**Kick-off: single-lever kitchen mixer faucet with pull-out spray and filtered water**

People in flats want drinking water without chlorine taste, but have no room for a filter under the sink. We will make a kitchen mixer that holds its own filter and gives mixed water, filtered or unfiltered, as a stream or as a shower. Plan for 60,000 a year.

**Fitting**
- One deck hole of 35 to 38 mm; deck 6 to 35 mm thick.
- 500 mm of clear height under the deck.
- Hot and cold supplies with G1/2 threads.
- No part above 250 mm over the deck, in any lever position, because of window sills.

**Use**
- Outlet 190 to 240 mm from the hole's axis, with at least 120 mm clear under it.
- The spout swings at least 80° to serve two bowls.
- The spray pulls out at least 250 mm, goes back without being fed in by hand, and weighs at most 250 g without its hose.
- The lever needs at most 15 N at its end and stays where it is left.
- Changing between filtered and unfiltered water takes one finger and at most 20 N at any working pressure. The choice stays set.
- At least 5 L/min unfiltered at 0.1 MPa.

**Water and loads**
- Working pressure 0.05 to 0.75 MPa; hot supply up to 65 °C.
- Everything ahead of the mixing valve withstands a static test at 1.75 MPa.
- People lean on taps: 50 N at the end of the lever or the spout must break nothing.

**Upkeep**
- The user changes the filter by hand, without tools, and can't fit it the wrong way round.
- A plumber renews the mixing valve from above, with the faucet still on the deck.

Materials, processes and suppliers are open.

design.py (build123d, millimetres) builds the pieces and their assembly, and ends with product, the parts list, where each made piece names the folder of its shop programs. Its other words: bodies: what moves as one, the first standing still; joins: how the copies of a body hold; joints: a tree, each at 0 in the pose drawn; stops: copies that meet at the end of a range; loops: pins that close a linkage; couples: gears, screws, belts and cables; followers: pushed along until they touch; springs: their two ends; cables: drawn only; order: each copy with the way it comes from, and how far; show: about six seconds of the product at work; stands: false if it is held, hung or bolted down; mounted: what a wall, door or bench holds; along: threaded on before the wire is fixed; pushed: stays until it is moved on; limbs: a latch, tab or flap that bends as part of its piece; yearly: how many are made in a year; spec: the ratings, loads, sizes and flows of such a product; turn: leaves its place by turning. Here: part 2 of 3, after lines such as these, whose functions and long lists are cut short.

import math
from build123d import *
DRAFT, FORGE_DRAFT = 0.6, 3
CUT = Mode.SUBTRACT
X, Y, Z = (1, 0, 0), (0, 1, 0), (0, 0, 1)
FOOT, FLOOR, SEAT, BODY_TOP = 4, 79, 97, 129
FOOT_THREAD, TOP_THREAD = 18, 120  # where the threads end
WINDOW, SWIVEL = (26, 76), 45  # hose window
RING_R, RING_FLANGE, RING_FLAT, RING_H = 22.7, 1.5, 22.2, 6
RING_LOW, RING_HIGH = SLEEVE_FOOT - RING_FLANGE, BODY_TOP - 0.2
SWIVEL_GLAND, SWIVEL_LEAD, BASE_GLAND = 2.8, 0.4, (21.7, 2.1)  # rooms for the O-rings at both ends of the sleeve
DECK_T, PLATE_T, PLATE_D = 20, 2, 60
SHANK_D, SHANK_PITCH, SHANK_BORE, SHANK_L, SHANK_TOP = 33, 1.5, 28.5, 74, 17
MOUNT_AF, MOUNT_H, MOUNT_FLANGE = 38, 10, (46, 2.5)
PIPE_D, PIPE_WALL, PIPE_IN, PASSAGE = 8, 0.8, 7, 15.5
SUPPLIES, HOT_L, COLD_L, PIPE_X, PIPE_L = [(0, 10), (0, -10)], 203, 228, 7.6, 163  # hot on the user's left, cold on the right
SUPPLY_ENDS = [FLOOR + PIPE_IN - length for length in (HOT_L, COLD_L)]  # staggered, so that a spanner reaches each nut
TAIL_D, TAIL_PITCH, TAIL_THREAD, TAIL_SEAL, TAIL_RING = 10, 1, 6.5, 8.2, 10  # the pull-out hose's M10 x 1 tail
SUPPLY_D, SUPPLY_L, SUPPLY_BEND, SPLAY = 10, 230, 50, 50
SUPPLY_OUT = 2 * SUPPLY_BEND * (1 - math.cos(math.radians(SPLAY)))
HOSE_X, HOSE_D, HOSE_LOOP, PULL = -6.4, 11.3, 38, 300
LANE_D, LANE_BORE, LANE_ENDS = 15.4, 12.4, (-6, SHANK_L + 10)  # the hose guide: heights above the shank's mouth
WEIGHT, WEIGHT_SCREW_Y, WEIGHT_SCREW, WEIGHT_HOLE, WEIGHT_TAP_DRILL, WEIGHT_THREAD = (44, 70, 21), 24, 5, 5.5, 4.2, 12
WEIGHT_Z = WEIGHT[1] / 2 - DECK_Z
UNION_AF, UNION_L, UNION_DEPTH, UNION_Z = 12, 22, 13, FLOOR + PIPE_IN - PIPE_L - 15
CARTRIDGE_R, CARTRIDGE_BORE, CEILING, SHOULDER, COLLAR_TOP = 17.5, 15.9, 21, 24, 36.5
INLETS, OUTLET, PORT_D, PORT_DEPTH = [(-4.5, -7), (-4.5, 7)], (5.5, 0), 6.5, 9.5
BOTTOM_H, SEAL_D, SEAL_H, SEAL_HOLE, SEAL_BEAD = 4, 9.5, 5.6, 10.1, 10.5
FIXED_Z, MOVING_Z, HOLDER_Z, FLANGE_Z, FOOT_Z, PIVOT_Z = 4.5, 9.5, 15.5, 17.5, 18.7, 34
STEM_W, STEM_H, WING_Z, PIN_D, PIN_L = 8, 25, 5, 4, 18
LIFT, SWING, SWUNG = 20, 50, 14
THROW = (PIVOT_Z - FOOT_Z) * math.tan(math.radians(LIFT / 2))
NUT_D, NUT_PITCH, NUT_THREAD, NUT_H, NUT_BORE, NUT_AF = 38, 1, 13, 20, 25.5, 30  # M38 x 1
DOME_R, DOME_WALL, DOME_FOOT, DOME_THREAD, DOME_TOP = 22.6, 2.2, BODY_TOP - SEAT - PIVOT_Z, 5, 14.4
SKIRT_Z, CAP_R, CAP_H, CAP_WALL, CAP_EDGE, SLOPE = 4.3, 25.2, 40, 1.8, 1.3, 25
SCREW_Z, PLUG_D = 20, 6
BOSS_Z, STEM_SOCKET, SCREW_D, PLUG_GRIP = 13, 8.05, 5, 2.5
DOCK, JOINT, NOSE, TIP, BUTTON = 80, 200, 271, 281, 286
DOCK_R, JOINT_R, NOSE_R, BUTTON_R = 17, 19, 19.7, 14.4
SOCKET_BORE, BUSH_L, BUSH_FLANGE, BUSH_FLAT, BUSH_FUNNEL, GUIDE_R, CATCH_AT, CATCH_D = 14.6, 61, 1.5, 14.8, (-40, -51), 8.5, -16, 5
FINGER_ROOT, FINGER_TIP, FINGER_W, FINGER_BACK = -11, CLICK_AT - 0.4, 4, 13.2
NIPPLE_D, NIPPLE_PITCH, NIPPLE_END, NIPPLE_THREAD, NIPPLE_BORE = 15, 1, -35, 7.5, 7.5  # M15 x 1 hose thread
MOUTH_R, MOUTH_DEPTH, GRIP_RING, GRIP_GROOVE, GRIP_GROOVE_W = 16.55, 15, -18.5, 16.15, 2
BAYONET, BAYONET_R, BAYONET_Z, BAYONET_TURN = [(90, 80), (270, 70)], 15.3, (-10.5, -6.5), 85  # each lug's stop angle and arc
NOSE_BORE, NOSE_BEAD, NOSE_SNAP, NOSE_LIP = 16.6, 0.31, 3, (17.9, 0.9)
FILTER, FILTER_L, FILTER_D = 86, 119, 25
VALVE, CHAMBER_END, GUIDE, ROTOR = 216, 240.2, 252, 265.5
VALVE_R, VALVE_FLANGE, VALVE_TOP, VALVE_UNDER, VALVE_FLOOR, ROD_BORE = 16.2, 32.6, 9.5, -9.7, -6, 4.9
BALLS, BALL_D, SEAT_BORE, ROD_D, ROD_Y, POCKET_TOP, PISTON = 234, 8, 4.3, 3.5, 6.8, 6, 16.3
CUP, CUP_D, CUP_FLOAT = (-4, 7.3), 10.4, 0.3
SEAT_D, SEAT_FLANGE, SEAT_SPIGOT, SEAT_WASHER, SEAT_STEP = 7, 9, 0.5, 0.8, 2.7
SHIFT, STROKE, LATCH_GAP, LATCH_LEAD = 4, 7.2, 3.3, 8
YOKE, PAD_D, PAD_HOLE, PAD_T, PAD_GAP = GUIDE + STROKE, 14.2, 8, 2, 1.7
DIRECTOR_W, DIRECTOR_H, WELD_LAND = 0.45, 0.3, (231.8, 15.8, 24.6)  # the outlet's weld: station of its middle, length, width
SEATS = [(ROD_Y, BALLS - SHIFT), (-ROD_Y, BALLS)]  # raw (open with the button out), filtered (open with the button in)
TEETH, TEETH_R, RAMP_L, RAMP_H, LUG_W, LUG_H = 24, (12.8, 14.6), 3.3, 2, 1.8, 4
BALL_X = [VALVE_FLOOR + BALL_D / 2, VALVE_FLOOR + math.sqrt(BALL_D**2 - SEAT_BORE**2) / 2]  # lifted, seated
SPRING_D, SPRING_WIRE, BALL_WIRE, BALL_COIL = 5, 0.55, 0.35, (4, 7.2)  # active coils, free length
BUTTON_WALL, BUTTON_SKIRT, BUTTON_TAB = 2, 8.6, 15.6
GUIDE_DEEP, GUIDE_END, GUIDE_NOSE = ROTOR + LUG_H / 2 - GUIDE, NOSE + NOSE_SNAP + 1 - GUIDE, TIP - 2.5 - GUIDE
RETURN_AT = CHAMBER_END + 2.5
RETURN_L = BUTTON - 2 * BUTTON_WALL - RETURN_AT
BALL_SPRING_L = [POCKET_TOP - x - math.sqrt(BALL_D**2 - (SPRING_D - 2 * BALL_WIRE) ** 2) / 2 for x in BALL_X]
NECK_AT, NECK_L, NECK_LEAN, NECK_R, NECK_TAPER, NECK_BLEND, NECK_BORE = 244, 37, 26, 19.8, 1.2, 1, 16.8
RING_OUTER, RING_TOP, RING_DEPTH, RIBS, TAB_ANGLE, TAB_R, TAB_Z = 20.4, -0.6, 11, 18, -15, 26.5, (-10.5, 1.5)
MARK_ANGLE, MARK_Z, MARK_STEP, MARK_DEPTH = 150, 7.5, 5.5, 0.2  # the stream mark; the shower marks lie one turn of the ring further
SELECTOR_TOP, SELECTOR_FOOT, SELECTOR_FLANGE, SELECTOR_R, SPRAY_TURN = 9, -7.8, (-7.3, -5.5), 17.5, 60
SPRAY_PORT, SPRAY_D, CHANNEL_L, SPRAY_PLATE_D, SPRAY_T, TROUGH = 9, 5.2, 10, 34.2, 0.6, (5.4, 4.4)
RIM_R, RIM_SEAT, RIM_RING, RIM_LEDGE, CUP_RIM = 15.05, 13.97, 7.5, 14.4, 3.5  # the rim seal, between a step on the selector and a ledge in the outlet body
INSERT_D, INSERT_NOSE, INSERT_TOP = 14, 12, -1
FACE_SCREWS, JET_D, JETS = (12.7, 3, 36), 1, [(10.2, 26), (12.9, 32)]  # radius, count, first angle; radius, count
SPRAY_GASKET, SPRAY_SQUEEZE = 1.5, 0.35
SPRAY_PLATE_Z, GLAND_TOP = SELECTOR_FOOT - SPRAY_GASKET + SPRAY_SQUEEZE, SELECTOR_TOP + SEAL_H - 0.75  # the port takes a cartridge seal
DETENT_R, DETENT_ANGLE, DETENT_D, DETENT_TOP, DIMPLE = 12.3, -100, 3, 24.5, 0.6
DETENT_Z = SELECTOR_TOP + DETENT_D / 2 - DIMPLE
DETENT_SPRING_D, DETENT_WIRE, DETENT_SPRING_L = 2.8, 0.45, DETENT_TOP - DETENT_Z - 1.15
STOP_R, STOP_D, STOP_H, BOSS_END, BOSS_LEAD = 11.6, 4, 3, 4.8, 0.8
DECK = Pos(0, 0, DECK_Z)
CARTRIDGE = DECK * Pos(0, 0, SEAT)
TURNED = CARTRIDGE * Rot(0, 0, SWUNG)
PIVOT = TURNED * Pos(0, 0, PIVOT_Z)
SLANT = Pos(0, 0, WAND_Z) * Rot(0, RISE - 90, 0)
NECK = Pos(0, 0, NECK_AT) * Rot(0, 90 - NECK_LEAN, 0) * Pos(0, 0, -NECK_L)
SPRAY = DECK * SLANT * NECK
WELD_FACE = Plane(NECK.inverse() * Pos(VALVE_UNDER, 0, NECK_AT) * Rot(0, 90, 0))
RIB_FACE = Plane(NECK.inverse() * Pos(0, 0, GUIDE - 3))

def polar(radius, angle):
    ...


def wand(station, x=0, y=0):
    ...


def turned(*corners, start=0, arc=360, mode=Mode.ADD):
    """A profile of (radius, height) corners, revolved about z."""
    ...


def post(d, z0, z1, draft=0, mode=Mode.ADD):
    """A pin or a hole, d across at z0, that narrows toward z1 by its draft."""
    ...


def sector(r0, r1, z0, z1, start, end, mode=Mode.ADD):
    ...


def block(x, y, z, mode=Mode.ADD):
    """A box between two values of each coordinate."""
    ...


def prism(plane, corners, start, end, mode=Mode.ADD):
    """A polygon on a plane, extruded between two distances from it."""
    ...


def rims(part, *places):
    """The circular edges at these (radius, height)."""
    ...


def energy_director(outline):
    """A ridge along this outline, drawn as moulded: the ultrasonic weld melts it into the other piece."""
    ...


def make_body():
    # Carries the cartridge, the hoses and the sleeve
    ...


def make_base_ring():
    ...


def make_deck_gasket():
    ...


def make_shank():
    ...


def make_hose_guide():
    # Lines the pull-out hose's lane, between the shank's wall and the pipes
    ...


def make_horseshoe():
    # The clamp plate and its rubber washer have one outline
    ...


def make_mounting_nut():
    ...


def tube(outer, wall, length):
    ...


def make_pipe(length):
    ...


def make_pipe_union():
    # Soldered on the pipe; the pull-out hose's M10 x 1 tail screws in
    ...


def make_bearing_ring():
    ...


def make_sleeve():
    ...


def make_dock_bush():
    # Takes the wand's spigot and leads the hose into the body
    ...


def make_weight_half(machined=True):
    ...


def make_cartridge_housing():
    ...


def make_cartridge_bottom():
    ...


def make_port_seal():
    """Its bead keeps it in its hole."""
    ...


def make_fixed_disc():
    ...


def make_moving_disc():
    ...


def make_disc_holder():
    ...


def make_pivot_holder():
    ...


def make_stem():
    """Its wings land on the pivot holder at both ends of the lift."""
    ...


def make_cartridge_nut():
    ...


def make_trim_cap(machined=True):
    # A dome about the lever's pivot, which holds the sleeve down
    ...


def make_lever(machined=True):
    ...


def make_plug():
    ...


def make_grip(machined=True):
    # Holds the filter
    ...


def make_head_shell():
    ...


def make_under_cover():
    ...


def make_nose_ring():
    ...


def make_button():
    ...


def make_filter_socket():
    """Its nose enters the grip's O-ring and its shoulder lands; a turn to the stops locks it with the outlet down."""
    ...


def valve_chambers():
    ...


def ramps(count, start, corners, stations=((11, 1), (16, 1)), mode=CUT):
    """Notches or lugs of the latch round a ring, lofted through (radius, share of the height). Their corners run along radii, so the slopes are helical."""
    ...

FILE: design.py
def make_valve_body():
    wall, front = CHAMBER_END - VALVE + 2, GUIDE - VALVE
    valley = ROTOR + LUG_H / 2 - SHIFT - 2 * RAMP_H - LATCH_GAP - VALVE
    with BuildPart() as body:
        turned((TEETH_R[0], front), (TEETH_R[1], front), (TEETH_R[1] - 0.1, valley + RAMP_H), (TEETH_R[0] + 0.1, valley + RAMP_H))
        ramps(TEETH, LATCH_LEAD, [(0, valley), (0, valley + RAMP_H), (-RAMP_L, valley + RAMP_H)])
        with BuildSketch():
            Circle(VALVE_R)
            with Locations((VALVE_UNDER, 0)):
                Rectangle(VALVE_TOP - VALVE_UNDER, 40, align=(Align.MIN, Align.CENTER), mode=Mode.INTERSECT)
        extrude(amount=wall + 1)
        block((VALVE_UNDER, VALVE_FLOOR - 1), (-WELD_LAND[2] / 2 - 1.2, WELD_LAND[2] / 2 + 1.2), (0, wall + 1))  # land for the outlet body's weld
        post(VALVE_FLANGE, front - 3, front)
        prism(Plane.XZ, [(-20, wall - 0.3), (0, wall), (20, wall - 0.3), (20, front - 2), (0, front - 2.3), (-20, front - 2)], -20, 20, mode=CUT)
        block((14, 16), (-1, 1), (front, front + 2))  # key for the guide
        with Locations((0, -ROD_Y), (0, 0), (0, ROD_Y)):
            post(ROD_BORE + 3.8, wall - 1, front)
        with Locations((0, -ROD_Y), (0, ROD_Y)):
            post(ROD_BORE, wall - 3, front, mode=CUT)
            post(ROD_BORE + 0.7, wall - 2, wall - 1, 20, mode=CUT)  # lead-in for the rod's O-ring
        post(SPRING_D + 0.6, front, RETURN_AT - VALVE, DRAFT, mode=CUT)  # pocket for the return spring
        add(valve_chambers(), mode=CUT)
        with Locations(*[Pos(VALVE_UNDER, y, s - VALVE) * Rot(0, 90, 0) for y, s in SEATS]):
            post(SEAT_FLANGE + 0.4, 0, SEAT_STEP, mode=CUT)
            post(SEAT_D, 0, VALVE_FLOOR - VALVE_UNDER + 0.2, mode=CUT)
    return body.part


def make_valve_seat():
    r, low, step, top = SEAT_FLANGE / 2, SEAT_SPIGOT + SEAT_WASHER - 0.3, SEAT_STEP, VALVE_FLOOR - VALVE_UNDER
    with BuildPart() as seat:
        turned((SEAT_BORE / 2, low), (r, low), (r, step), (SEAT_D / 2, step), (SEAT_D / 2, top), (SEAT_BORE / 2, top))
    return seat.part


def make_ball_carrier():
    """An oval cup, in which the ball can find its seat, on a rod with a piston and a split snap head."""
    yoke, r, land, groove = YOKE - BALLS, ROD_D / 2, ROD_BORE / 2 - 0.08, ROD_BORE / 2 - 1.2
    barb, end, low, high = yoke + 2.15, yoke + 3.85, PISTON - 1, PISTON + 1
    with BuildPart() as carrier:
        turned((0, 0), (r, 0), (r, low - 1.2), (land, low - 1.2), (land, low), (groove, low), (groove, high), (land, high), (land, high + 1.2),
               (r, high + 1.2), (r, yoke - 1.5), (land, yoke - 1.5), (land, yoke), (r, yoke), (r, barb), (r + 0.45, barb), (r + 0.45, barb + 0.4), (r - 0.2, end), (0, end))
        prism(Plane.XY, [(-3, -0.65), (0, -0.55), (3, -0.65), (3, 0.65), (0, 0.55), (-3, 0.65)], yoke - 4.5, end, mode=CUT)
        with PolarLocations(0, 2):  # flats, so that the squeezed head passes its hole
            block((r - 0.3, 3), (-3, 3), (barb, end), mode=CUT)
        for width, height in ((CUP_D, CUP[0]), (CUP_D, 3.8), (SPRING_D + 3, CUP[1])):
            with BuildSketch(Plane.YZ):
                SlotCenterToCenter(2 * CUP_FLOAT, width, rotation=90)
            extrude(amount=height, taper=DRAFT)
        with BuildSketch(Plane.YZ.offset(CUP[0])):
            SlotCenterToCenter(2 * CUP_FLOAT, BALL_D + 0.35, rotation=90)
        extrude(amount=2.4 - CUP[0], taper=DRAFT, mode=CUT)
        with Locations(Rot(0, 90, 0)):
            turned((0, 2.4), (3.2, 2.4), (2.75, 3.2), (2.7, POCKET_TOP), (0, POCKET_TOP), mode=CUT)
    return carrier.part


def make_yoke():
    top = BUTTON - BUTTON_WALL - YOKE
    with BuildPart() as yoke:
        with BuildSketch():
            SlotCenterToCenter(2 * ROD_Y, 8, rotation=90)
            Circle(6.5)
            with Locations((0, -ROD_Y), (0, ROD_Y)):
                Circle(ROD_D / 2 + 0.1, mode=CUT)
        extrude(amount=2)
        with BuildSketch(Plane.XY.offset(2)):  # shoulder for the rotor
            Rectangle(12, 2)
        extrude(amount=ROTOR - YOKE - 3.03, taper=DRAFT)
        post(8, 2, top, DRAFT)
        post(5.8, 0, top - BUTTON_WALL, DRAFT, mode=CUT)
    return yoke.part


def make_rotor():
    slope = LUG_W * RAMP_H / RAMP_L
    with BuildPart() as rotor:
        post(2 * TEETH_R[0] - 2.4, -1, 1)
        post(8.2, -1, 1, mode=CUT)
        lug = [(-0.15, 0.1 - LUG_H / 2), (-0.15, LUG_H / 2 - 0.2), (-LUG_W, LUG_H / 2 - slope - 0.1), (-LUG_W, slope - LUG_H / 2)]
        ramps(6, 0, lug, [(11, 0.9), (sum(TEETH_R) / 2, 1), (TEETH_R[1] - 0.4, 0.95)], Mode.ADD)  # crowned, to bear in the middle of the teeth
    return rotor.part


def make_rotor_pad():
    """Its drag keeps the rotor from being kicked back by a quick press."""
    return tube(PAD_D, (PAD_D - PAD_HOLE) / 2, PAD_T)


def tab_slots():
    with BuildPart() as slots:
        prism(Plane.XZ, [(-1.7, GUIDE_DEEP + 1.2), (1.7, GUIDE_DEEP + 1.2), (1.85, GUIDE_NOSE), (-1.85, GUIDE_NOSE)], -20, 20)
    return slots.part


def make_latch_guide():
    """Deep grooves (button out) take turns with ledges (button in)."""
    deep, end, nose = GUIDE_DEEP, GUIDE_END, GUIDE_NOSE
    tip, wide = deep - SHIFT - RAMP_H, LUG_W + 0.3
    drop, r, ridge, rim = wide * RAMP_H / RAMP_L, NOSE_BORE - NOSE_BEAD - 0.03, NOSE_BORE, 15.35
    with BuildPart() as guide:
        turned((TEETH_R[0] + 0.1, tip), (15.5, tip), (15.5, deep + 1.2), (TEETH_R[0], deep + 1.2))
        ramps(TEETH, 0, [(0, tip), (0, tip + RAMP_H), (-RAMP_L, tip)])
        ramps(TEETH // 2, 0, [(0, tip), (-0.07, deep), (0.06 - wide, deep - drop), (-wide, tip)])
        turned((TEETH_R[1] + 0.15, 0), (r - 0.28, 0), (r, end - 1), (ridge, end - 1 + ridge - r), (ridge, end), (r - 0.3, end + 2), (r - 0.35, nose),  # the nose ring snaps over the ridge
               (BUTTON_R + 0.35, nose), (TEETH_R[1], deep + 1.2), (TEETH_R[1] - 0.05, deep + 0.6))
        block((14, 17), (-1.05, 1.05), (0, 2.2), mode=CUT)
        turned((rim - DIRECTOR_W / 2, 0), (rim + DIRECTOR_W / 2, 0), (rim, -DIRECTOR_H), start=10, arc=340)  # energy director
        add(tab_slots(), mode=CUT)
    return guide.part


# ---------------------------------------------------------------- outlet


def trough(width, depth):
    """The channels that lead from both seats to the port, under the weld face."""
    with BuildPart() as channels:
        for y, s in SEATS:
            seat = (NECK.inverse() * Pos(VALVE_UNDER, y, s)).position
            with BuildSketch(Plane.XY.offset(10)):
                SlotArc(Edge.make_line((seat.X, seat.Y), (SPRAY_PORT, 0)), width)
            extrude(amount=25, dir=Z, taper=-DRAFT)
        split(bisect_by=WELD_FACE.offset(-depth), keep=Keep.TOP)
    return channels.part


def make_outlet_body():
    # A cup welded under the valve body: holds the seats in, and closes round the selector's rim
    foot, spread = SELECTOR_TOP + 0.2, SPRAY_TURN / 2 + math.degrees(math.asin((STOP_D / 2 + 0.9) / STOP_R))
    middle, length, width = WELD_LAND
    land = NECK.inverse() * Pos(VALVE_UNDER, 0, middle) * Rot(0, 90, 0)
    with BuildPart() as outlet:
        post(2 * NECK_BORE - 0.2, 35, CUP_RIM, DRAFT)
        with BuildPart(mode=CUT):
            turned((0, CUP_RIM), (RIM_R + 0.6, CUP_RIM), (RIM_R + 0.18, CUP_RIM + 1.2), (RIM_R + 0.09, foot), (RIM_LEDGE, foot), (RIM_LEDGE - 0.35, 35), (0, 35))
            split(bisect_by=WELD_FACE.offset(-2), keep=Keep.BOTTOM)
            split(bisect_by=RIB_FACE.offset(-1.8), keep=Keep.BOTTOM)
        add(trough(TROUGH[0] + 4.2, TROUGH[1] + 1.8))
        post(6, BOSS_END + BOSS_LEAD, 30, -DRAFT)
        post(6, BOSS_END + BOSS_LEAD, BOSS_END, 20)  # lead-in for the small O-ring
        prism(Plane.YZ, [(-2.1, foot), (2.1, foot), (2.35, 30), (-2.35, 30)], 1.5, 5)  # web to the port
        with Locations((SPRAY_PORT, 0)):
            post(SEAL_HOLE + 2.3, foot, 30, -DRAFT)
        with Locations(polar(DETENT_R, DETENT_ANGLE)):
            post(6, foot, 30, -DRAFT)
        for turn in (-spread, spread):  # ribs that steady the selector and stop its turn
            with BuildSketch(Plane.XY.offset(foot)):
                with Locations(Rot(0, 0, 180 + turn) * Pos(8.8, 0)):
                    Rectangle(13.6, 1.8)
            extrude(amount=26, taper=-DRAFT)
        split(bisect_by=WELD_FACE, keep=Keep.BOTTOM)
        split(bisect_by=RIB_FACE, keep=Keep.BOTTOM)
        with BuildSketch(land):  # weld land round the seats
            RectangleRounded(length + 2.2, width + 2.2, 6.6)
        extrude(amount=1.6, dir=(0, 0, -1))
        with BuildSketch(mode=Mode.PRIVATE) as seam:
            RectangleRounded(length, width, 5.5)
        add(energy_director(seam.sketch).moved(land))
        with Locations(*[NECK.inverse() * Pos(VALVE_UNDER, y, s) * Rot(0, 90, 0) for y, s in SEATS]):  # spigots that locate it and press the seats
            post(SEAT_FLANGE + 0.3, 0, SEAT_SPIGOT, NECK_LEAN + 1)
        add(trough(*TROUGH), mode=CUT)
        with Locations((SPRAY_PORT, 0)):
            post(SPRAY_D, foot, 30, -DRAFT, mode=CUT)
            post(SEAL_HOLE, foot, GLAND_TOP, DRAFT, mode=CUT)
        with Locations(polar(DETENT_R, DETENT_ANGLE)):
            post(DETENT_D + 0.3, foot, DETENT_TOP, DRAFT, mode=CUT)
        post(2.4, BOSS_END, 23.5, DRAFT, mode=CUT)
    return outlet.part

def thumb_tab():
    low, out = SELECTOR_FLANGE[0], RING_OUTER + 0.4
    with BuildPart() as tab:
        prism(Plane.XZ, [(out, TAB_Z[0]), (out + 1.5, TAB_Z[0]), (TAB_R, low), (TAB_R - 0.1, TAB_Z[1]), (out + 0.1, TAB_Z[1]), (out, low)], -2, 2)
        fillet(tab.edges().filter_by(Axis.Y).group_by(Axis.Z)[-1].sort_by(Axis.X)[-1], 1.5)
        block((15, out + 1), (-2, 2), (low, RING_TOP))
        prism(Plane.YZ, [(2, low), (1.85, TAB_Z[1]), (-1.85, TAB_Z[1]), (-2, low), (-1.95, TAB_Z[0]), (1.95, TAB_Z[0])], 15, TAB_R, mode=Mode.INTERSECT)
    return tab.part

def make_selector():
    """Its ports lead into the walled stream channel, or, turned, into the shower chamber."""
    under, low, flange = SELECTOR_TOP - 2, *SELECTOR_FLANGE
    with BuildPart() as selector:  # only the tab shows
        turned((0, SELECTOR_TOP), (RIM_R - 0.06, SELECTOR_TOP), (RIM_R, CUP_RIM - 0.5), (15.9, CUP_RIM - 1), (16, flange), (SELECTOR_R, flange), (SELECTOR_R, low), (16.1, low),
               (16.1, SELECTOR_FOOT), (14.5, SELECTOR_FOOT), (14.1, 1.5), (12.7, 4), (12.65, under), (0, under))
        with BuildSketch(Plane.XY.offset(under)):  # walls of the stream channel
            Circle(INSERT_D / 2 + 1.45)
            Rectangle(RIM_R, SPRAY_D + 3, align=(Align.MIN, Align.CENTER))
            Circle(RIM_R - 0.2, mode=Mode.INTERSECT)
        extrude(amount=SELECTOR_FOOT - under, taper=DRAFT)
        with BuildSketch(Plane.XY.offset(under)):
            Circle(5.9)
            SlotCenterPoint((CHANNEL_L / 2, 0), (CHANNEL_L, 0), SPRAY_D + 0.1)
        extrude(amount=SELECTOR_FOOT - under, taper=-DRAFT, mode=CUT)
        post(INSERT_D + 0.1, INSERT_TOP, SELECTOR_FOOT, -DRAFT, mode=CUT)
        with PolarLocations(*FACE_SCREWS):  # the spray plate is screwed down on these, which limits the gasket's squeeze
            post(4.4, SELECTOR_FOOT + 0.5, under, -0.5)
            post(3.4, SELECTOR_FOOT + 0.5, SPRAY_PLATE_Z)
            post(1.8, SPRAY_PLATE_Z, 2.5, 0.5, mode=CUT)
        sector(RIM_SEAT, 16, RIM_RING - 1, SELECTOR_TOP, 0, 360, mode=CUT)  # step for the rim O-ring, which the water presses onto it
        chamfer(rims(selector, (RIM_SEAT, SELECTOR_TOP)), 0.2)
        post(12.6, under, BOSS_END + 0.1)
        post(6.3, 0, SELECTOR_TOP, mode=CUT)
        post(8.45, 0, under, mode=CUT)
        post(8.45, BOSS_END + 0.1 + BOSS_LEAD, BOSS_END, -20, mode=CUT)  # lead-in for the small O-ring
        with Locations((SPRAY_PORT, 0), polar(SPRAY_PORT, -SPRAY_TURN)):
            post(SPRAY_D, under, SELECTOR_TOP, mode=CUT)
        fillet(rims(selector, (SPRAY_D / 2, SELECTOR_TOP)), 0.6)  # the port seal slides over these edges
        with Locations(*[(*polar(DETENT_R, DETENT_ANGLE - turn), DETENT_Z) for turn in (0, SPRAY_TURN)]):
            Sphere(DETENT_D / 2, mode=CUT)
        with Locations(polar(STOP_R, 180 - SPRAY_TURN / 2)):
            post(STOP_D, SELECTOR_TOP, SELECTOR_TOP + STOP_H)
        add(thumb_tab().rotate(Axis.Z, TAB_ANGLE))
    return selector.part


def spray_holes():
    """(diameter, x, y): for the stream insert, the screws, and two rings of jets that skip the screws and the stream channel."""
    radius, count, first = FACE_SCREWS
    screws = [polar(radius, first + 360 * k / count) for k in range(count)]
    jets = [polar(r, 360 * k / n) for r, n in JETS for k in range(n)]
    free = [(x, y) for x, y in jets if (x < 0 or abs(y) > 5.1) and min(math.dist((x, y), screw) for screw in screws) > 2.9]
    return [(INSERT_NOSE + 0.2, 0, 0), *[(2.4, *screw) for screw in screws], *[(JET_D, *jet) for jet in free]]


def make_spray_gasket():
    # Seals the selector's rim, the stream insert and the walls of its channel, in which it is keyed
    with BuildPart() as gasket:
        with BuildSketch():
            Circle(14.5)
            Circle(INSERT_D / 2 + 1.9, mode=CUT)
            with Locations((10, 0)):
                Rectangle(20, 9, mode=CUT)
        window = extrude(amount=SPRAY_GASKET, mode=Mode.PRIVATE)
        sector(INSERT_NOSE / 2 - 0.2, SPRAY_PLATE_D / 2, 0, SPRAY_GASKET, 0, 360)
        add(window, mode=CUT)
        block((8, 10.5), (-SPRAY_D / 2, SPRAY_D / 2), (SPRAY_GASKET, SPRAY_GASKET + 1.5))
    return gasket.part


def make_spray_plate():
    with BuildPart() as plate:
        with BuildSketch():
            Circle(SPRAY_PLATE_D / 2)
            for d, x, y in spray_holes():
                with Locations((x, y)):
                    Circle(d / 2, mode=CUT)
        extrude(amount=SPRAY_T)
    return plate.part


def tab_notch():
    with BuildPart() as notch:
        with Locations(Rot(0, 0, TAB_ANGLE)):
            prism(Plane.YZ, [(-2.05, SELECTOR_FLANGE[0] - 0.1), (2.05, SELECTOR_FLANGE[0] - 0.1), (2.15, 0), (-2.15, 0)], 16, 22)
    return notch.part


def make_selector_ring():
    lip, bead, r = SPRAY_PLATE_Z - SPRAY_T, SELECTOR_FLANGE[1], RING_OUTER
    with BuildPart() as ring:
        turned((SELECTOR_R + 0.35, RING_TOP), (r, RING_TOP), (r - 0.8, -RING_DEPTH), (15.25, -RING_DEPTH), (15.3, lip), (SELECTOR_R + 0.25, lip))
        with PolarLocations(0, 3, TAB_ANGLE + 30):  # snap beads, sloped on both sides; they hold only the ring
            turned((SELECTOR_R + 0.5, lip), (SELECTOR_R - 0.05, lip), (SELECTOR_R + 0.02, bead), (SELECTOR_R - 0.4, bead + 0.4), (SELECTOR_R - 0.4, bead + 0.9), (SELECTOR_R + 0.5, bead + 3), arc=60)
        fillet(rims(ring, (r, RING_TOP)), 0.4)
        with PolarLocations(r - 1, RIBS):  # grip ribs, which grow out of the taper
            post(1.6, -2, -RING_DEPTH, DRAFT)
        with Locations(polar(r - 0.4, MARK_ANGLE)):  # pointer
            post(1.6, RING_TOP - 0.4, -3)
        add(tab_notch(), mode=CUT)
    return ring.part


# ---------------------------------------------------------------- bought parts


def o_ring(bore, cord):
    return Torus((bore + cord) / 2, cord / 2)


def revolved(*corners):
    with BuildPart() as piece:
        turned(*corners)
    return piece.part


def make_hose_tail():
    """An M10 x 1 hose end with an O-ring nose, two flats and a crimped sleeve."""
    nose, low, high = TAIL_SEAL / 2 - 0.05, TAIL_RING - 0.7, TAIL_RING + 0.7
    with BuildPart() as tail:
        turned((2.5, 11.5), (nose, 11.5), (nose, high), (3.3, high), (3.3, low), (nose, low), (nose, 6), (TAIL_D / 2, 6), (TAIL_D / 2, 0), (6, 0), (6, -15), (2.5, -15))
        with PolarLocations(0, 2):
            block((-6, 6), (5, 7), (-6, -1), mode=CUT)
    return tail.part


def make_supply_hose():
    """Braided hose with an 8 mm compression fitting and a G1/2 union nut (20.955, 14 threads an inch)."""
    end, out = -SUPPLY_L, SUPPLY_OUT
    with BuildPart() as hose:
        with BuildLine(Plane.YZ) as path:
            leg = Line((0, 0), (0, -20))
            for turn in (SPLAY, -SPLAY):
                leg = JernArc(leg @ 1, leg % 1, SUPPLY_BEND, turn)
            Line(leg @ 1, (out, end))
        with BuildSketch():
            Circle(SUPPLY_D / 2)
            Circle(3, mode=CUT)
        sweep(path=path.line)
        turned((4, 12), (6, 12), (6, -17), (4, -17))
        for z, height in ((2, 10), (-4, 5)):  # the compression nut, and the flats that it is tightened against
            with BuildSketch(Plane.XY.offset(z)):
                RegularPolygon(6.5, 6, major_radius=False, rotation=30)
                Circle(5, mode=CUT)
            extrude(amount=height)
        with BuildSketch(Plane.XY.offset(end)):
            with Locations((0, out)):
                RegularPolygon(12, 6, major_radius=False)
        extrude(amount=-15)
        with Locations((0, out, end)):
            turned((4, 15), (6, 15), (6, -1), (4, -1))
            post(6, 0, -15, mode=CUT)
            post(20.955, -5, -15, mode=CUT)
    return hose.part


def make_stream_insert():
    """A honeycomb under fine screens, which are left out"""
    with BuildPart() as insert:
        post(INSERT_D, SELECTOR_FOOT, INSERT_TOP)
        post(INSERT_NOSE, -RING_DEPTH, SELECTOR_FOOT)
        post(INSERT_NOSE - 0.6, INSERT_TOP - 2, INSERT_TOP, mode=CUT)
        with BuildSketch(Plane.XY.offset(INSERT_TOP)):
            for radius, count in ((0, 1), (2.3, 6), (4.55, 12)):
                with PolarLocations(radius, count):
                    Circle(1.03)
        extrude(amount=-RING_DEPTH, mode=CUT)
    return insert.part


def make_filter():
    r = FILTER_D / 2
    return revolved((0, 0), (r, 0), (r, 6), (r - 0.4, 6), (r - 0.4, FILTER_L - 6), (r, FILTER_L - 6), (r, FILTER_L), (5.85, FILTER_L), (5.85, FILTER_L + 3),
                    (4.8, FILTER_L + 3), (4.8, FILTER_L + 5), (5.85, FILTER_L + 5), (5.85, FILTER_L + 5.8), (5.3, FILTER_L + 6.5), (3.5, FILTER_L + 6.5), (3.5, 3), (0, 3))


def make_screw(d, length, head_d, head_h, key):
    with BuildPart() as screw:
        post(d, 0, -length)
        if head_h:
            post(head_d, 0, head_h)
        with BuildSketch(Plane.XY.offset(head_h)):
            RegularPolygon(key / 2, 6, major_radius=False)
        extrude(amount=-0.55 * d, mode=CUT)
    return screw.part


if __name__ == "__main__":
    across = Rot(0, 90, 0)
    under = DECK * Pos(0, 0, -DECK_T)
    weight = DECK * Pos(HOSE_X, 0, WEIGHT_Z) * Rot(90, 0, 180)
    union = DECK * Pos(PIPE_X, 0, UNION_Z)
    supplies = [DECK * Pos(x, y, z) * Rot(0, 0, 180 * (y < 0)) for (x, y), z in zip(SUPPLIES, SUPPLY_ENDS)]
    halves = [weight * Rot(turn, 0, 0) for turn in (0, 180)]
    set_screw = PIVOT * Pos(0, 0, SCREW_Z) * Rot(0, -90, 0)
    detent = SPRAY * Pos(polar(DETENT_R, DETENT_ANGLE))
    rods = [y for y, s in SEATS]
    glands = [*[CARTRIDGE * Pos(*port, FIXED_Z / 2) for port in (*INLETS, OUTLET)], SPRAY * Pos(SPRAY_PORT, 0, (SELECTOR_TOP + GLAND_TOP) / 2)]
    face = SPRAY * Pos(0, 0, SPRAY_PLATE_Z - SPRAY_T)
    bearing_ring, weight_half, supply_hose, port_seal = make_bearing_ring(), make_weight_half(), make_supply_hose(), make_port_seal()
    valve_seat, ball_carrier = make_valve_seat(), make_ball_carrier()
    assembly = Compound(children=[
        DECK * make_body(),  # Body-1
        DECK * make_base_ring(),  # Base ring-1
        DECK * Pos(0, 0, RING_LOW - 1.3) * o_ring(40, 1.5),  # Base O-ring-1
        DECK * make_deck_gasket(),  # Deck gasket-1
        DECK * Pos(0, 0, SHANK_TOP - SHANK_L) * make_shank(),  # Shank-1
        DECK * Pos(0, 0, SHANK_TOP - SHANK_L) * make_hose_guide(),  # Hose guide-1
        under * Pos(0, 0, -PLATE_T) * make_horseshoe(),  # Deck washer-1
        under * Pos(0, 0, 0.3 - 2 * PLATE_T) * make_horseshoe(),  # Clamp plate-1
        under * Pos(0, 0, 0.3 - 2 * PLATE_T) * Rot(180, 0, 0) * make_mounting_nut(),  # Mounting nut-1
        union * Pos(0, 0, UNION_L - PIPE_IN) * make_pipe(PIPE_L),  # Outlet pipe-1
        union * Rot(0, 0, 30) * make_pipe_union(),  # Pipe union-1
        supplies[0] * make_pipe(HOT_L),  # Hot pipe-1
        supplies[1] * make_pipe(COLD_L),  # Cold pipe-1
        *[end * supply_hose for end in supplies],  # Supply hose
        union * Pos(0, 0, TAIL_RING) * o_ring(6.5, 1),  # Tail O-ring-1
        union * make_hose_tail(),  # Hose tail-1
        *[half * weight_half for half in halves],  # Weight half
        *[half * Pos(0, WEIGHT_SCREW_Y, WEIGHT[2]) * make_screw(WEIGHT_SCREW, 30, 8.5, 5, 4) for half in halves],  # Weight screw
        DECK * Pos(0, 0, RING_LOW) * bearing_ring,  # Bearing ring-1
        DECK * Pos(0, 0, RING_HIGH) * Rot(180, 0, 0) * bearing_ring,  # Bearing ring-2
        DECK * Pos(0, 0, RING_HIGH - RING_H - SWIVEL_GLAND / 2) * o_ring(40, 2),  # Swivel O-ring-1
        DECK * make_sleeve(),  # Sleeve-1
        wand(DOCK) * make_dock_bush(),  # Dock bush-1
        CARTRIDGE * make_cartridge_housing(),  # Cartridge housing-1
        CARTRIDGE * make_cartridge_bottom(),  # Cartridge bottom-1
        *[gland * Pos(0, 0, -SEAL_H / 2) * port_seal for gland in glands],  # Port seal
        CARTRIDGE * Pos(0, 0, FIXED_Z) * make_fixed_disc(),  # Fixed disc-1
        TURNED * Pos(THROW, 0, MOVING_Z) * make_moving_disc(),  # Moving disc-1
        TURNED * Pos(THROW, 0, HOLDER_Z) * make_disc_holder(),  # Disc holder-1
        TURNED * Pos(0, 0, FLANGE_Z) * make_pivot_holder(),  # Pivot holder-1
        PIVOT * Pos(0, PIN_L / 2, 0) * Rot(90, 0, 0) * revolved((0, 0), (PIN_D / 2, 0), (PIN_D / 2, PIN_L), (0, PIN_L)),  # Pivot pin-1
        PIVOT * make_stem(),  # Stem-1
        CARTRIDGE * Pos(0, 0, SHOULDER) * make_cartridge_nut(),  # Cartridge nut-1
        CARTRIDGE * Pos(0, 0, PIVOT_Z) * make_trim_cap(),  # Trim cap-1
        PIVOT * make_lever(),  # Lever-1
        set_screw * Pos(0, 0, STEM_W / 2 + 8) * make_screw(SCREW_D, 8, 0, 0, 2.5),  # Set screw-1
        set_screw * Pos(0, 0, CAP_R + 0.2) * make_plug(),  # Plug-1
        wand(DOCK) * make_grip(),  # Grip-1
        wand(DOCK + NIPPLE_END - 1.7) * tube(13.6, 3, 2),  # Hose washer-1
        wand(DOCK + NIPPLE_END - 1.7) * revolved((7.5, 8.5), (9.5, 8.5), (9.5, -3), (6.75, -3), (6.75, -13), (3, -13), (3, 0), (7.5, 0)),  # Hose nut-1
        wand(FILTER) * make_filter(),  # Filter-1
        wand(FILTER + FILTER_L + 4) * o_ring(9.5, 1.5),  # Filter O-ring-1
        wand(JOINT) * make_filter_socket(),  # Filter socket-1
        wand(JOINT + GRIP_RING) * o_ring(30, 1.5),  # Large O-ring-1
        wand(VALVE) * make_valve_body(),  # Valve body-1
        *[wand(s, VALVE_UNDER, y) * across * valve_seat for y, s in SEATS],  # Valve seat
        *[wand(s, VALVE_UNDER + SEAT_SPIGOT, y) * across * tube(SEAT_FLANGE, (SEAT_FLANGE - SEAT_BORE) / 2, SEAT_WASHER) for y, s in SEATS],  # Seat washer
        *[wand(BALLS, 0, y) * ball_carrier for y in rods],  # Ball carrier
        *[wand(BALLS + PISTON, 0, y) * o_ring(2.5, 1.5) for y in rods],  # Rod seal
        *[wand(BALLS, x, y) * Sphere(BALL_D / 2) for x, y in zip(BALL_X, rods)],  # Valve ball
        wand(BALLS, POCKET_TOP - BALL_SPRING_L[0], rods[0]) * across * tube(SPRING_D, BALL_WIRE, BALL_SPRING_L[0]),  # Raw valve spring-1
        wand(BALLS, POCKET_TOP - BALL_SPRING_L[1], rods[1]) * across * tube(SPRING_D, BALL_WIRE, BALL_SPRING_L[1]),  # Filter valve spring-1
        wand(RETURN_AT) * tube(SPRING_D, SPRING_WIRE, RETURN_L),  # Return spring-1
        wand(YOKE) * make_yoke(),  # Yoke-1
        wand(ROTOR) * make_rotor(),  # Rotor-1
        wand(ROTOR + 1 + (PAD_GAP - PAD_T) / 2) * make_rotor_pad(),  # Rotor pad-1
        wand(GUIDE) * make_latch_guide(),  # Latch guide-1
        wand(BUTTON) * make_button(),  # Button-1
        wand(JOINT) * make_head_shell(),  # Head shell-1
        wand(JOINT) * make_under_cover(),  # Under cover-1
        wand(NOSE) * make_nose_ring(),  # Nose ring-1
        SPRAY * make_outlet_body(),  # Outlet body-1
        detent * Pos(0, 0, DETENT_Z) * Sphere(DETENT_D / 2),  # Detent ball-1
        detent * Pos(0, 0, DETENT_TOP - DETENT_SPRING_L) * tube(DETENT_SPRING_D, DETENT_WIRE, DETENT_SPRING_L),  # Detent spring-1
        SPRAY * make_selector(),  # Selector-1
        SPRAY * Pos(0, 0, RIM_RING) * o_ring(27, 1.5),  # Rim O-ring-1
        SPRAY * make_stream_insert(),  # Stream insert-1
        SPRAY * Pos(0, 0, BOSS_END + 1.1) * o_ring(6, 1.5),  # Small O-ring-1
        SPRAY * Pos(0, 0, BOSS_END - 0.8) * tube(11, 3.65, 0.8),  # Selector washer-1
        SPRAY * Pos(0, 0, BOSS_END - 0.8) * Rot(180, 0, 0) * make_screw(2.9, 9.5, 5.5, 2.4, 2),  # Selector screw-1
        SPRAY * Pos(0, 0, SPRAY_PLATE_Z) * make_spray_gasket(),  # Spray gasket-1
        face * make_spray_plate(),  # Spray plate-1
        *[face * place * Rot(180, 0, 0) * make_screw(2.2, 9.5, 4.2, 1.8, 1.5) for place in PolarLocations(*FACE_SCREWS)],  # Face screw
        SPRAY * make_selector_ring(),  # Selector ring-1
    ])


def made(name, material, finish, *threads):
    return {name: {"folder": name.lower().replace(" ", "_").replace("-", "_"), "material": material, "finish": finish, "threads": list(threads)}}


def bought(name, kind, material, finish, *threads, **more):
    return {name: {"bought": kind, "material": material, "finish": finish, "threads": list(threads), **more}}


def thread(male, d, pitch, z0, z1):
    return {"male": male, "d": d, "pitch": pitch, "from": [0, 0, z0], "to": [0, 0, z1]}


def at(frame, x=0, y=0, z=0):
    return list((frame * Pos(x, y, z)).position)


def way(frame, x=0, y=0, z=0):
    return list((frame * Pos(x, y, z)).position - frame.position)

def joint(name, kind, on, moves, frame, axis, **more):
    return {"name": name, "type": kind, "on": on, "moves": moves, "at": at(frame), "axis": way(frame, *axis), **more}


def put(copies, direction, travel):
    return {"put": copies.split(", "), "from": direction, "travel": travel}


def click(rest):
    return [{"move": {"press": depth}, "seconds": 0.1} for depth in (6, 6.4, 6.8, STROKE, 6, 5.3, 4.7, SHIFT + 0.1, rest)]


CHROME, ACETAL, WHITE, BLACK = "chrome", "acetal (POM)", "white plastic", "black plastic"
EPDM, RUBBER, STAINLESS, STEEL = "rubber EPDM", "black rubber", "stainless steel 304", "stainless steel"

PULL_OUT = "pull-out hose DN8 x 850, nylon braid, M15 x 1 nut and M10 x 1 tail"
UP, DOWN = [0, 0, 1], [0, 0, -1]
FRONT, REAR, BELOW, OUTLET_WAY = way(SLANT, z=1), way(SLANT, z=-1), way(SLANT, x=-1), way(SPRAY, z=-1)
BALL_SPRINGS = [("Raw valve spring-1", "raw ball"), ("Filter valve spring-1", "filter ball")]
DETENT = SPRAY * Pos(polar(DETENT_R, DETENT_ANGLE))
HOSE_EXIT = DECK * Pos(HOSE_X, 0, SHANK_TOP - SHANK_L + LANE_ENDS[0])

product = {
    "name": "Single-lever kitchen mixer with pull-out filter wand",
    "yearly": 60000,
    "pieces": {
        **made("Body", "brass CC754S", "brass", thread(False, SHANK_D, SHANK_PITCH, FOOT, FOOT_THREAD), thread(False, NUT_D, NUT_PITCH, TOP_THREAD, BODY_TOP)),
        **made("Base ring", "zinc", CHROME),
        **made("Deck gasket", EPDM, RUBBER),
        **made("Shank", "brass C360", "brass", thread(True, SHANK_D, SHANK_PITCH, 0, SHANK_L)),  # set in the body with threadlocker
        **made("Deck washer", EPDM, RUBBER),
        **made("Clamp plate", "steel DC01", "zinc steel"),
        **made("Mounting nut", "brass CW617N", "brass", thread(False, SHANK_D, SHANK_PITCH, 0, MOUNT_H)),
        **made("Hose guide", ACETAL, WHITE),
        **made("Hot pipe", "copper", "copper"),
        **made("Cold pipe", "copper", "copper"),
        **made("Outlet pipe", "copper", "copper"),
        **made("Pipe union", "brass CW617N", "brass"),
        **made("Weight half", "cast iron", "black paint"),
        **made("Bearing ring", ACETAL, WHITE),
        **made("Sleeve", "brass CC754S", CHROME),
        **made("Dock bush", ACETAL, BLACK),
        **made("Cartridge housing", "PPS-GF40", "blue plastic"),
        **made("Cartridge bottom", "PPS-GF40", "blue plastic"),
        **made("Port seal", EPDM, RUBBER),
        **made("Disc holder", ACETAL, WHITE),
        **made("Pivot holder", "PPS-GF40", WHITE),
        **made("Stem", "sintered stainless steel", STEEL),
        **made("Cartridge nut", "brass CW617N", "brass", thread(True, NUT_D, NUT_PITCH, 0, NUT_THREAD)),
        **made("Trim cap", "ABS", CHROME, thread(False, NUT_D, NUT_PITCH, DOME_FOOT, DOME_THREAD)),
        **made("Lever", "zinc", CHROME),
        **made("Plug", "PP", "grey plastic"),
        **made("Grip", "ABS", CHROME, thread(True, NIPPLE_D, NIPPLE_PITCH, NIPPLE_END, NIPPLE_END + NIPPLE_THREAD)),
        **made("Filter socket", "ABS", WHITE),
        **made("Valve body", "ABS", WHITE),
        **made("Valve seat", EPDM, RUBBER),
        **made("Ball carrier", ACETAL, WHITE),
        **made("Raw valve spring", STAINLESS, STEEL),
        **made("Filter valve spring", STAINLESS, STEEL),
        **made("Return spring", STAINLESS, STEEL),
        **made("Yoke", ACETAL, WHITE),
        **made("Rotor", "PA6", WHITE),
        **made("Rotor pad", "felt", "grey felt"),  # soft polyester felt, which slips on the rotor and doesn't rot
        **made("Latch guide", "ABS", WHITE),
        **made("Button", "ABS", CHROME),
        **made("Head shell", "ABS", CHROME),
        **made("Under cover", "ABS", CHROME),
        **made("Nose ring", "ABS", CHROME),
        **made("Outlet body", "ABS", WHITE),
        **made("Detent spring", STAINLESS, STEEL),
        **made("Selector", ACETAL, BLACK),
        **made("Spray gasket", "silicone", "grey rubber"),
        **made("Spray plate", STAINLESS, STEEL),
        **made("Selector ring", "ABS", CHROME),
        **bought("Supply hose", "braided supply hose, 8 mm compression to G1/2, with check valve, 1 MPa", STAINLESS, STEEL,
                 {**thread(False, 20.955, 1.814, 0, 0), "from": [0, SUPPLY_OUT, -SUPPLY_L - 15], "to": [0, SUPPLY_OUT, -SUPPLY_L - 5]}, grams=70),
        **bought("Hose tail", PULL_OUT, "brass", "brass", thread(True, TAIL_D, TAIL_PITCH, 0, 6)),
        **bought("Hose nut", PULL_OUT, "brass", CHROME, thread(False, NIPPLE_D, NIPPLE_PITCH, 0, 8.5)),
        **bought("Hose washer", "EPDM hose washer 13.6 x 7.6 x 2", EPDM, RUBBER),
        **bought("Fixed disc", "lapped alumina fixed disc for a 35 mm cartridge", "ceramic", "white ceramic", grams=11),
        **bought("Moving disc", "lapped alumina moving disc for a 35 mm cartridge", "ceramic", "white ceramic", grams=10),
        **bought("Filter", "carbon block filter cartridge 25 x 119", "PP", "dark grey plastic", grams=40),
        **bought("Selector washer", "ISO 7093 washer M3.5, 3.7 x 11 x 0.8, stainless", STAINLESS, STEEL),
        **bought("Stream insert", "tap stream straightener insert 14 x 10, honeycomb with stainless screens", ACETAL, "grey plastic"),
        **{name: {"bought": kind, "material": EPDM} for name, kind in (
            ("Tail O-ring", "ORING 6.5x1"), ("Base O-ring", "ORING 40x1.5"), ("Swivel O-ring", "ORING 40x2"), ("Filter O-ring", "ORING 9.5x1.5"),
            ("Large O-ring", "ORING 30x1.5"), ("Rod seal", "ORING 2.5x1.5"), ("Rim O-ring", "ORING 27x1.5"), ("Small O-ring", "ORING 6x1.5"))},  # with silicone grease; the rod seals and the rim O-ring are of 50 Shore
        **{name: {"bought": kind, "material": STAINLESS} for name, kind in (
            ("Pivot pin", "ISO2338 4x18"), ("Set screw", "ISO4026 M5x8"), ("Valve ball", "BALL 8"), ("Detent ball", "BALL 3"),
            ("Selector screw", "TAPPING 2.9x9.5"), ("Face screw", "TAPPING 2.2x9.5"), ("Seat washer", "ISO7089 M4"), ("Weight screw", "ISO4762 M5x30"))},  # the set screw has a locking patch
    },
    "bodies": {
        "frame": ["Body-1"],
        "spout": ["Sleeve-1", "Dock bush-1"],
        "pivot": ["Pivot holder-1", "Pivot pin-1"],
        "lever": ["Stem-1", "Lever-1", "Set screw-1", "Plug-1"],
        "disc": ["Moving disc-1", "Disc holder-1"],
        "weight": ["Weight half-1", "Weight half-2", "Weight screw-1", "Weight screw-2"],
        "wand": ["Grip-1", "Hose washer-1", "Hose nut-1", "Filter-1", "Filter O-ring-1", "Filter socket-1", "Large O-ring-1", "Valve body-1",
                 "Valve seat-1", "Valve seat-2", "Seat washer-1", "Seat washer-2", "Return spring-1", "Latch guide-1", "Head shell-1", "Under cover-1", "Nose ring-1", "Outlet body-1",
                 "Port seal-4", "Small O-ring-1", "Detent spring-1", "Selector washer-1", "Selector screw-1"],
        "button": ["Button-1", "Yoke-1", "Rotor pad-1", "Ball carrier-1", "Ball carrier-2", "Rod seal-1", "Rod seal-2", "Raw valve spring-1", "Filter valve spring-1"],
        "rotor": ["Rotor-1"],
        "raw ball": ["Valve ball-1"],
        "filter ball": ["Valve ball-2"],
        "selector": ["Selector-1", "Rim O-ring-1", "Stream insert-1", "Spray gasket-1", "Spray plate-1", "Face screw-1", "Face screw-2", "Face screw-3", "Selector ring-1"],
        "detent ball": ["Detent ball-1"],
    },
    "joins": [
        *[[pipe, "Body-1", "solder"] for pipe in ("Hot pipe-1", "Cold pipe-1", "Outlet pipe-1")],  # lead-free rings, melted by induction in one jig
        ["Outlet pipe-1", "Pipe union-1", "solder"],
        ["Supply hose-1", "Hot pipe-1", "crimp"],  # the compression nut swages its olive onto the pipe
        ["Supply hose-2", "Cold pipe-1", "crimp"],
        ["Hose guide-1", "Shank-1", "snap"],
        ["Dock bush-1", "Sleeve-1", "snap"],
        ["Cartridge bottom-1", "Cartridge housing-1", "snap"],
        ["Plug-1", "Lever-1", "snap"],
        *[[part, "Valve body-1", "weld"] for part in ("Filter socket-1", "Outlet body-1", "Latch guide-1")],  # ultrasonic, on energy directors
        *[[carrier, "Yoke-1", "snap"] for carrier in ("Ball carrier-1", "Ball carrier-2")],
        ["Button-1", "Yoke-1", "press"],  # its tabs keep the button in, should the fit relax
        ["Grip-1", "Filter socket-1", "snap"],  # the bayonet's click
        ["Nose ring-1", "Latch guide-1", "snap"],
        ["Under cover-1", "Filter socket-1", "snap"],
        ["Spray gasket-1", "Stream insert-1", "press"],  # stretched over the insert's nose
        ["Selector ring-1", "Selector-1", "snap"],
    ],
    "joints": [
        joint("swivel", "hinge", "frame", "spout", DECK, Z, range=[-SWIVEL, SWIVEL], holds_by=["Swivel O-ring-1", "Sleeve-1"]),
        joint("swing", "hinge", "frame", "pivot", PIVOT, Z, range=[-SWING - SWUNG, SWING - SWUNG], holds_by=["Moving disc-1", "Fixed disc-1"]),
        joint("lift", "hinge", "pivot", "lever", PIVOT, Y, range=[0, LIFT], holds_by=["Moving disc-1", "Fixed disc-1"]),
        joint("disc", "slide", "pivot", "disc", TURNED * Pos(0, 0, HOLDER_Z), (-1, 0, 0), range=[0, 2 * THROW]),
        joint("pull", "slide", "spout", "wand", wand(DOCK), Z, range=[0, PULL], comes_out=True, holds_by=["Dock bush-1", "Grip-1"]),  # once out, the wand is free on its hose
        joint("weight", "cord", "frame", "weight", HOSE_EXIT, (0, 0, -1), range=[-PULL / 2, 0]),  # it rides on the hose's loop
        joint("press", "slide", "wand", "button", wand(BUTTON), (0, 0, -1), range=[0, STROKE]),
        joint("index", "hinge", "button", "rotor", wand(ROTOR), Z),
        joint("raw valve", "slide", "button", "raw ball", wand(BALLS, 0, SEATS[0][0]), X, range=[BALL_X[1] - BALL_X[0], 0.2], after={"press": SHIFT}),
        joint("filter valve", "slide", "button", "filter ball", wand(BALLS, 0, SEATS[1][0]), X, range=[0, BALL_X[0] - BALL_X[1] + 0.2]),
        joint("spray", "hinge", "wand", "selector", SPRAY, Z, range=[0, SPRAY_TURN], holds_by=["Detent ball-1", "Selector-1"]),
        joint("detent", "slide", "wand", "detent ball", DETENT, Z, range=[0, DIMPLE + 0.1]),
    ],
    "stops": [
        *[{"joint": "swivel", "at": end, "between": ["Sleeve-1", "Body-1"]} for end in (-SWIVEL, SWIVEL)],
        *[{"joint": "swing", "at": end - SWUNG, "between": ["Pivot holder-1", "Cartridge housing-1"]} for end in (-SWING, SWING)],
        *[{"joint": "lift", "at": end, "between": ["Stem-1", "Pivot holder-1"]} for end in (0, LIFT)],
        *[{"joint": "spray", "at": end, "between": ["Selector-1", "Outlet body-1"]} for end in (0, SPRAY_TURN)],
        {"joint": "pull", "at": 0, "between": ["Grip-1", "Dock bush-1"]},
        {"joint": "press", "at": 0, "between": ["Rotor-1", "Latch guide-1"]},
        {"joint": "press", "at": STROKE, "between": ["Yoke-1", "Valve body-1"]},
    ],
    "limbs": [{"name": "click", "of": "Dock bush-1", "box": [[10, -FINGER_W / 2 - 0.5, FINGER_TIP - 0.5], [SOCKET_BORE, FINGER_W / 2 + 0.5, FINGER_ROOT]],
               "at": at(wand(DOCK + FINGER_ROOT, FINGER_BACK - 0.6)), "axis": way(SLANT, y=-1), "range": [0, 6]}],
    "loops": [{"between": ["disc", "lever"], "type": "slot", "at": at(TURNED, THROW, 0, FOOT_Z), "axis": way(TURNED, y=1), "along": UP}],
    "couples": [{"follows": "weight", "drive": "pull", "ratio": -0.5, "cable": True}],
    "followers": [
        {"joint": "index", "between": ["Rotor-1", "Valve body-1", "Latch guide-1"], "pushed": True},
        {"joint": "raw valve", "between": ["Valve ball-1", "Valve seat-1", "Valve body-1"], "toward": -1},
        {"joint": "filter valve", "between": ["Valve ball-2", "Valve seat-2", "Valve body-1"], "toward": -1},
        {"joint": "click", "between": ["Dock bush-1", "Grip-1"], "toward": -1},
        {"joint": "detent", "between": ["Detent ball-1", "Selector-1"], "toward": -1},
    ],
    "springs": [
        {"copy": "Return spring-1", "from": ["wand", at(wand(RETURN_AT))], "to": ["button", at(wand(RETURN_AT + RETURN_L))]},
        {"copy": "Detent spring-1", "from": ["wand", at(DETENT, z=DETENT_TOP)], "to": ["detent ball", at(DETENT, z=DETENT_TOP - DETENT_SPRING_L)]},
        *[{"copy": copy, "from": ["button", at(wand(BALLS, POCKET_TOP, y))], "to": [ball, at(wand(BALLS, POCKET_TOP - length, y))]}
          for (copy, ball), (y, s), length in zip(BALL_SPRINGS, SEATS, BALL_SPRING_L)],
    ],
    "cables": [{"d": HOSE_D, "finish": "grey plastic", "through": [
        ["frame", at(DECK, PIPE_X, 0, UNION_Z - 15), DOWN],
        ["weight", at(DECK, HOSE_X + HOSE_LOOP, 0, WEIGHT_Z + HOSE_LOOP), DOWN],
        ["weight", at(DECK, HOSE_X, 0, WEIGHT_Z), [-1, 0, 0]],
        ["weight", at(DECK, HOSE_X - HOSE_LOOP, 0, WEIGHT_Z + HOSE_LOOP), UP],
        ["frame", at(HOSE_EXIT), UP],
        ["frame", at(DECK, HOSE_X, 0, SHANK_TOP + 5), UP],
        ["spout", at(wand(30)), FRONT],
        ["wand", at(wand(DOCK + NIPPLE_END - 14.7)), FRONT]]}],
    "order": [
        put("Body-1", UP, 10),
        put("Hot pipe-1, Cold pipe-1, Outlet pipe-1", DOWN, 90),
        put("Pipe union-1", DOWN, 70),
        put("Bearing ring-1", DOWN, 180),
        put("Base O-ring-1", DOWN, 180),
        put("Base ring-1", DOWN, 180),
        put("Shank-1", DOWN, 180),
        put("Hose guide-1", DOWN, 180),
        put("Deck gasket-1", DOWN, 180),
        put("Sleeve-1", UP, 120),
        put("Swivel O-ring-1", UP, 20),
        put("Bearing ring-2", UP, 20),
        put("Dock bush-1", FRONT, 70),
        {"group": "stem", "steps": [put("Pivot holder-1", UP, 10), put("Stem-1", UP, 30), put("Pivot pin-1", way(TURNED, y=1), 25)]},
        {"group": "cartridge", "steps": [
            put("Cartridge housing-1", UP, 10), put("@stem", DOWN, 70), put("Disc holder-1", DOWN, 30), put("Moving disc-1", DOWN, 30), put("Fixed disc-1", DOWN, 20),
            put("Cartridge bottom-1", DOWN, 15), put("Port seal-1, Port seal-2, Port seal-3", DOWN, 10)]},
        put("@cartridge", UP, 50),
        put("Cartridge nut-1", UP, 45),
        put("Trim cap-1", UP, 35),
        put("Lever-1", UP, 40),
        put("Set screw-1", way(TURNED, x=-1), 30),
        put("Plug-1", way(TURNED, x=-1), 10),
        {"group": "carrier 1", "steps": [put("Ball carrier-1", UP, 10), put("Rod seal-1", FRONT, 20), put("Raw valve spring-1", BELOW, 15), put("Valve ball-1", BELOW, 10)]},
        {"group": "carrier 2", "steps": [put("Ball carrier-2", UP, 10), put("Rod seal-2", FRONT, 20), put("Filter valve spring-1", BELOW, 15), put("Valve ball-2", BELOW, 10)]},
        {"group": "filter", "steps": [put("Filter-1", UP, 10), put("Filter O-ring-1", FRONT, 10)]},
        {"group": "grip", "steps": [put("Grip-1", UP, 10), put("Large O-ring-1", FRONT, 25)]},
        {"group": "selector", "steps": [put("Selector-1", UP, 10), put("Rim O-ring-1", way(SPRAY, z=1), 10)]},
        {"group": "wand", "steps": [
            put("Valve body-1", UP, 10), put("@carrier 1", REAR, 50), put("@carrier 2", REAR, 50),  # the balls ride in on the floor, against their springs
            put("Return spring-1", FRONT, 25), put("Yoke-1", FRONT, 35),  # two pins back the carriers through the open chambers while it snaps on
            put("Valve seat-1, Valve seat-2", BELOW, 10), put("Seat washer-1, Seat washer-2", BELOW, 10), put("Outlet body-1", BELOW, 20), put("Filter socket-1", REAR, 20),
            put("Rotor-1", FRONT, 30), put("Rotor pad-1", FRONT, 25), put("Latch guide-1", FRONT, 40), put("Button-1", FRONT, 25),
            put("Under cover-1", OUTLET_WAY, 50), put("Head shell-1", FRONT, 90), put("Nose ring-1", FRONT, 20),
            put("Port seal-4, Detent spring-1", OUTLET_WAY, 30), put("Detent ball-1", OUTLET_WAY, 20), put("@selector", OUTLET_WAY, 20),
            put("Small O-ring-1", OUTLET_WAY, 20), put("Selector washer-1", OUTLET_WAY, 20), put("Selector screw-1", OUTLET_WAY, 25),
            put("Stream insert-1", OUTLET_WAY, 15), put("Spray gasket-1", OUTLET_WAY, 10), put("Spray plate-1", OUTLET_WAY, 10),
            put("Face screw-1, Face screw-2, Face screw-3", OUTLET_WAY, 15), put("Selector ring-1", OUTLET_WAY, 15),
            put("@filter", REAR, 40),
            {**put("@grip", REAR, 130), "turn": {"at": at(wand(JOINT)), "axis": FRONT, "angle": -BAYONET_TURN}},
            put("Hose washer-1", REAR, 10), put("Hose nut-1", REAR, 15)]},
        put("@wand", FRONT, 50),  # the hose, tail first, goes ahead of it through bush, window and guide
        put("Deck washer-1", [-1, 0, 0], 50),
        put("Clamp plate-1", [-1, 0, 0], 50),
        put("Mounting nut-1", DOWN, 140),
        {"group": "tail", "steps": [put("Hose tail-1", UP, 10), put("Tail O-ring-1", UP, 10)]},
        put("@tail", DOWN, 20),
        put("Supply hose-1, Supply hose-2", DOWN, 15),
        put("Weight half-1", [0, -1, 0], 10),
        put("Weight half-2", [0, 1, 0], 10),
        put("Weight screw-1", [0, -1, 0], 35),
        put("Weight screw-2", [0, 1, 0], 35),
    ],
    "show": [
        {"move": {"lift": LIFT}, "seconds": 0.7},
        {"move": {"swing": -50}, "seconds": 0.7},
        *click(SHIFT + 0.1),
        {"move": {"spray": SPRAY_TURN, "swivel": 30}, "seconds": 0.8},
        {"move": {"pull": 180}, "seconds": 1},
        {"move": {"pull": 0}, "seconds": 0.9},
        *click(0),
        {"move": {"lift": 0, "swing": 0, "swivel": 0, "spray": 0}, "seconds": 0.9},
    ],
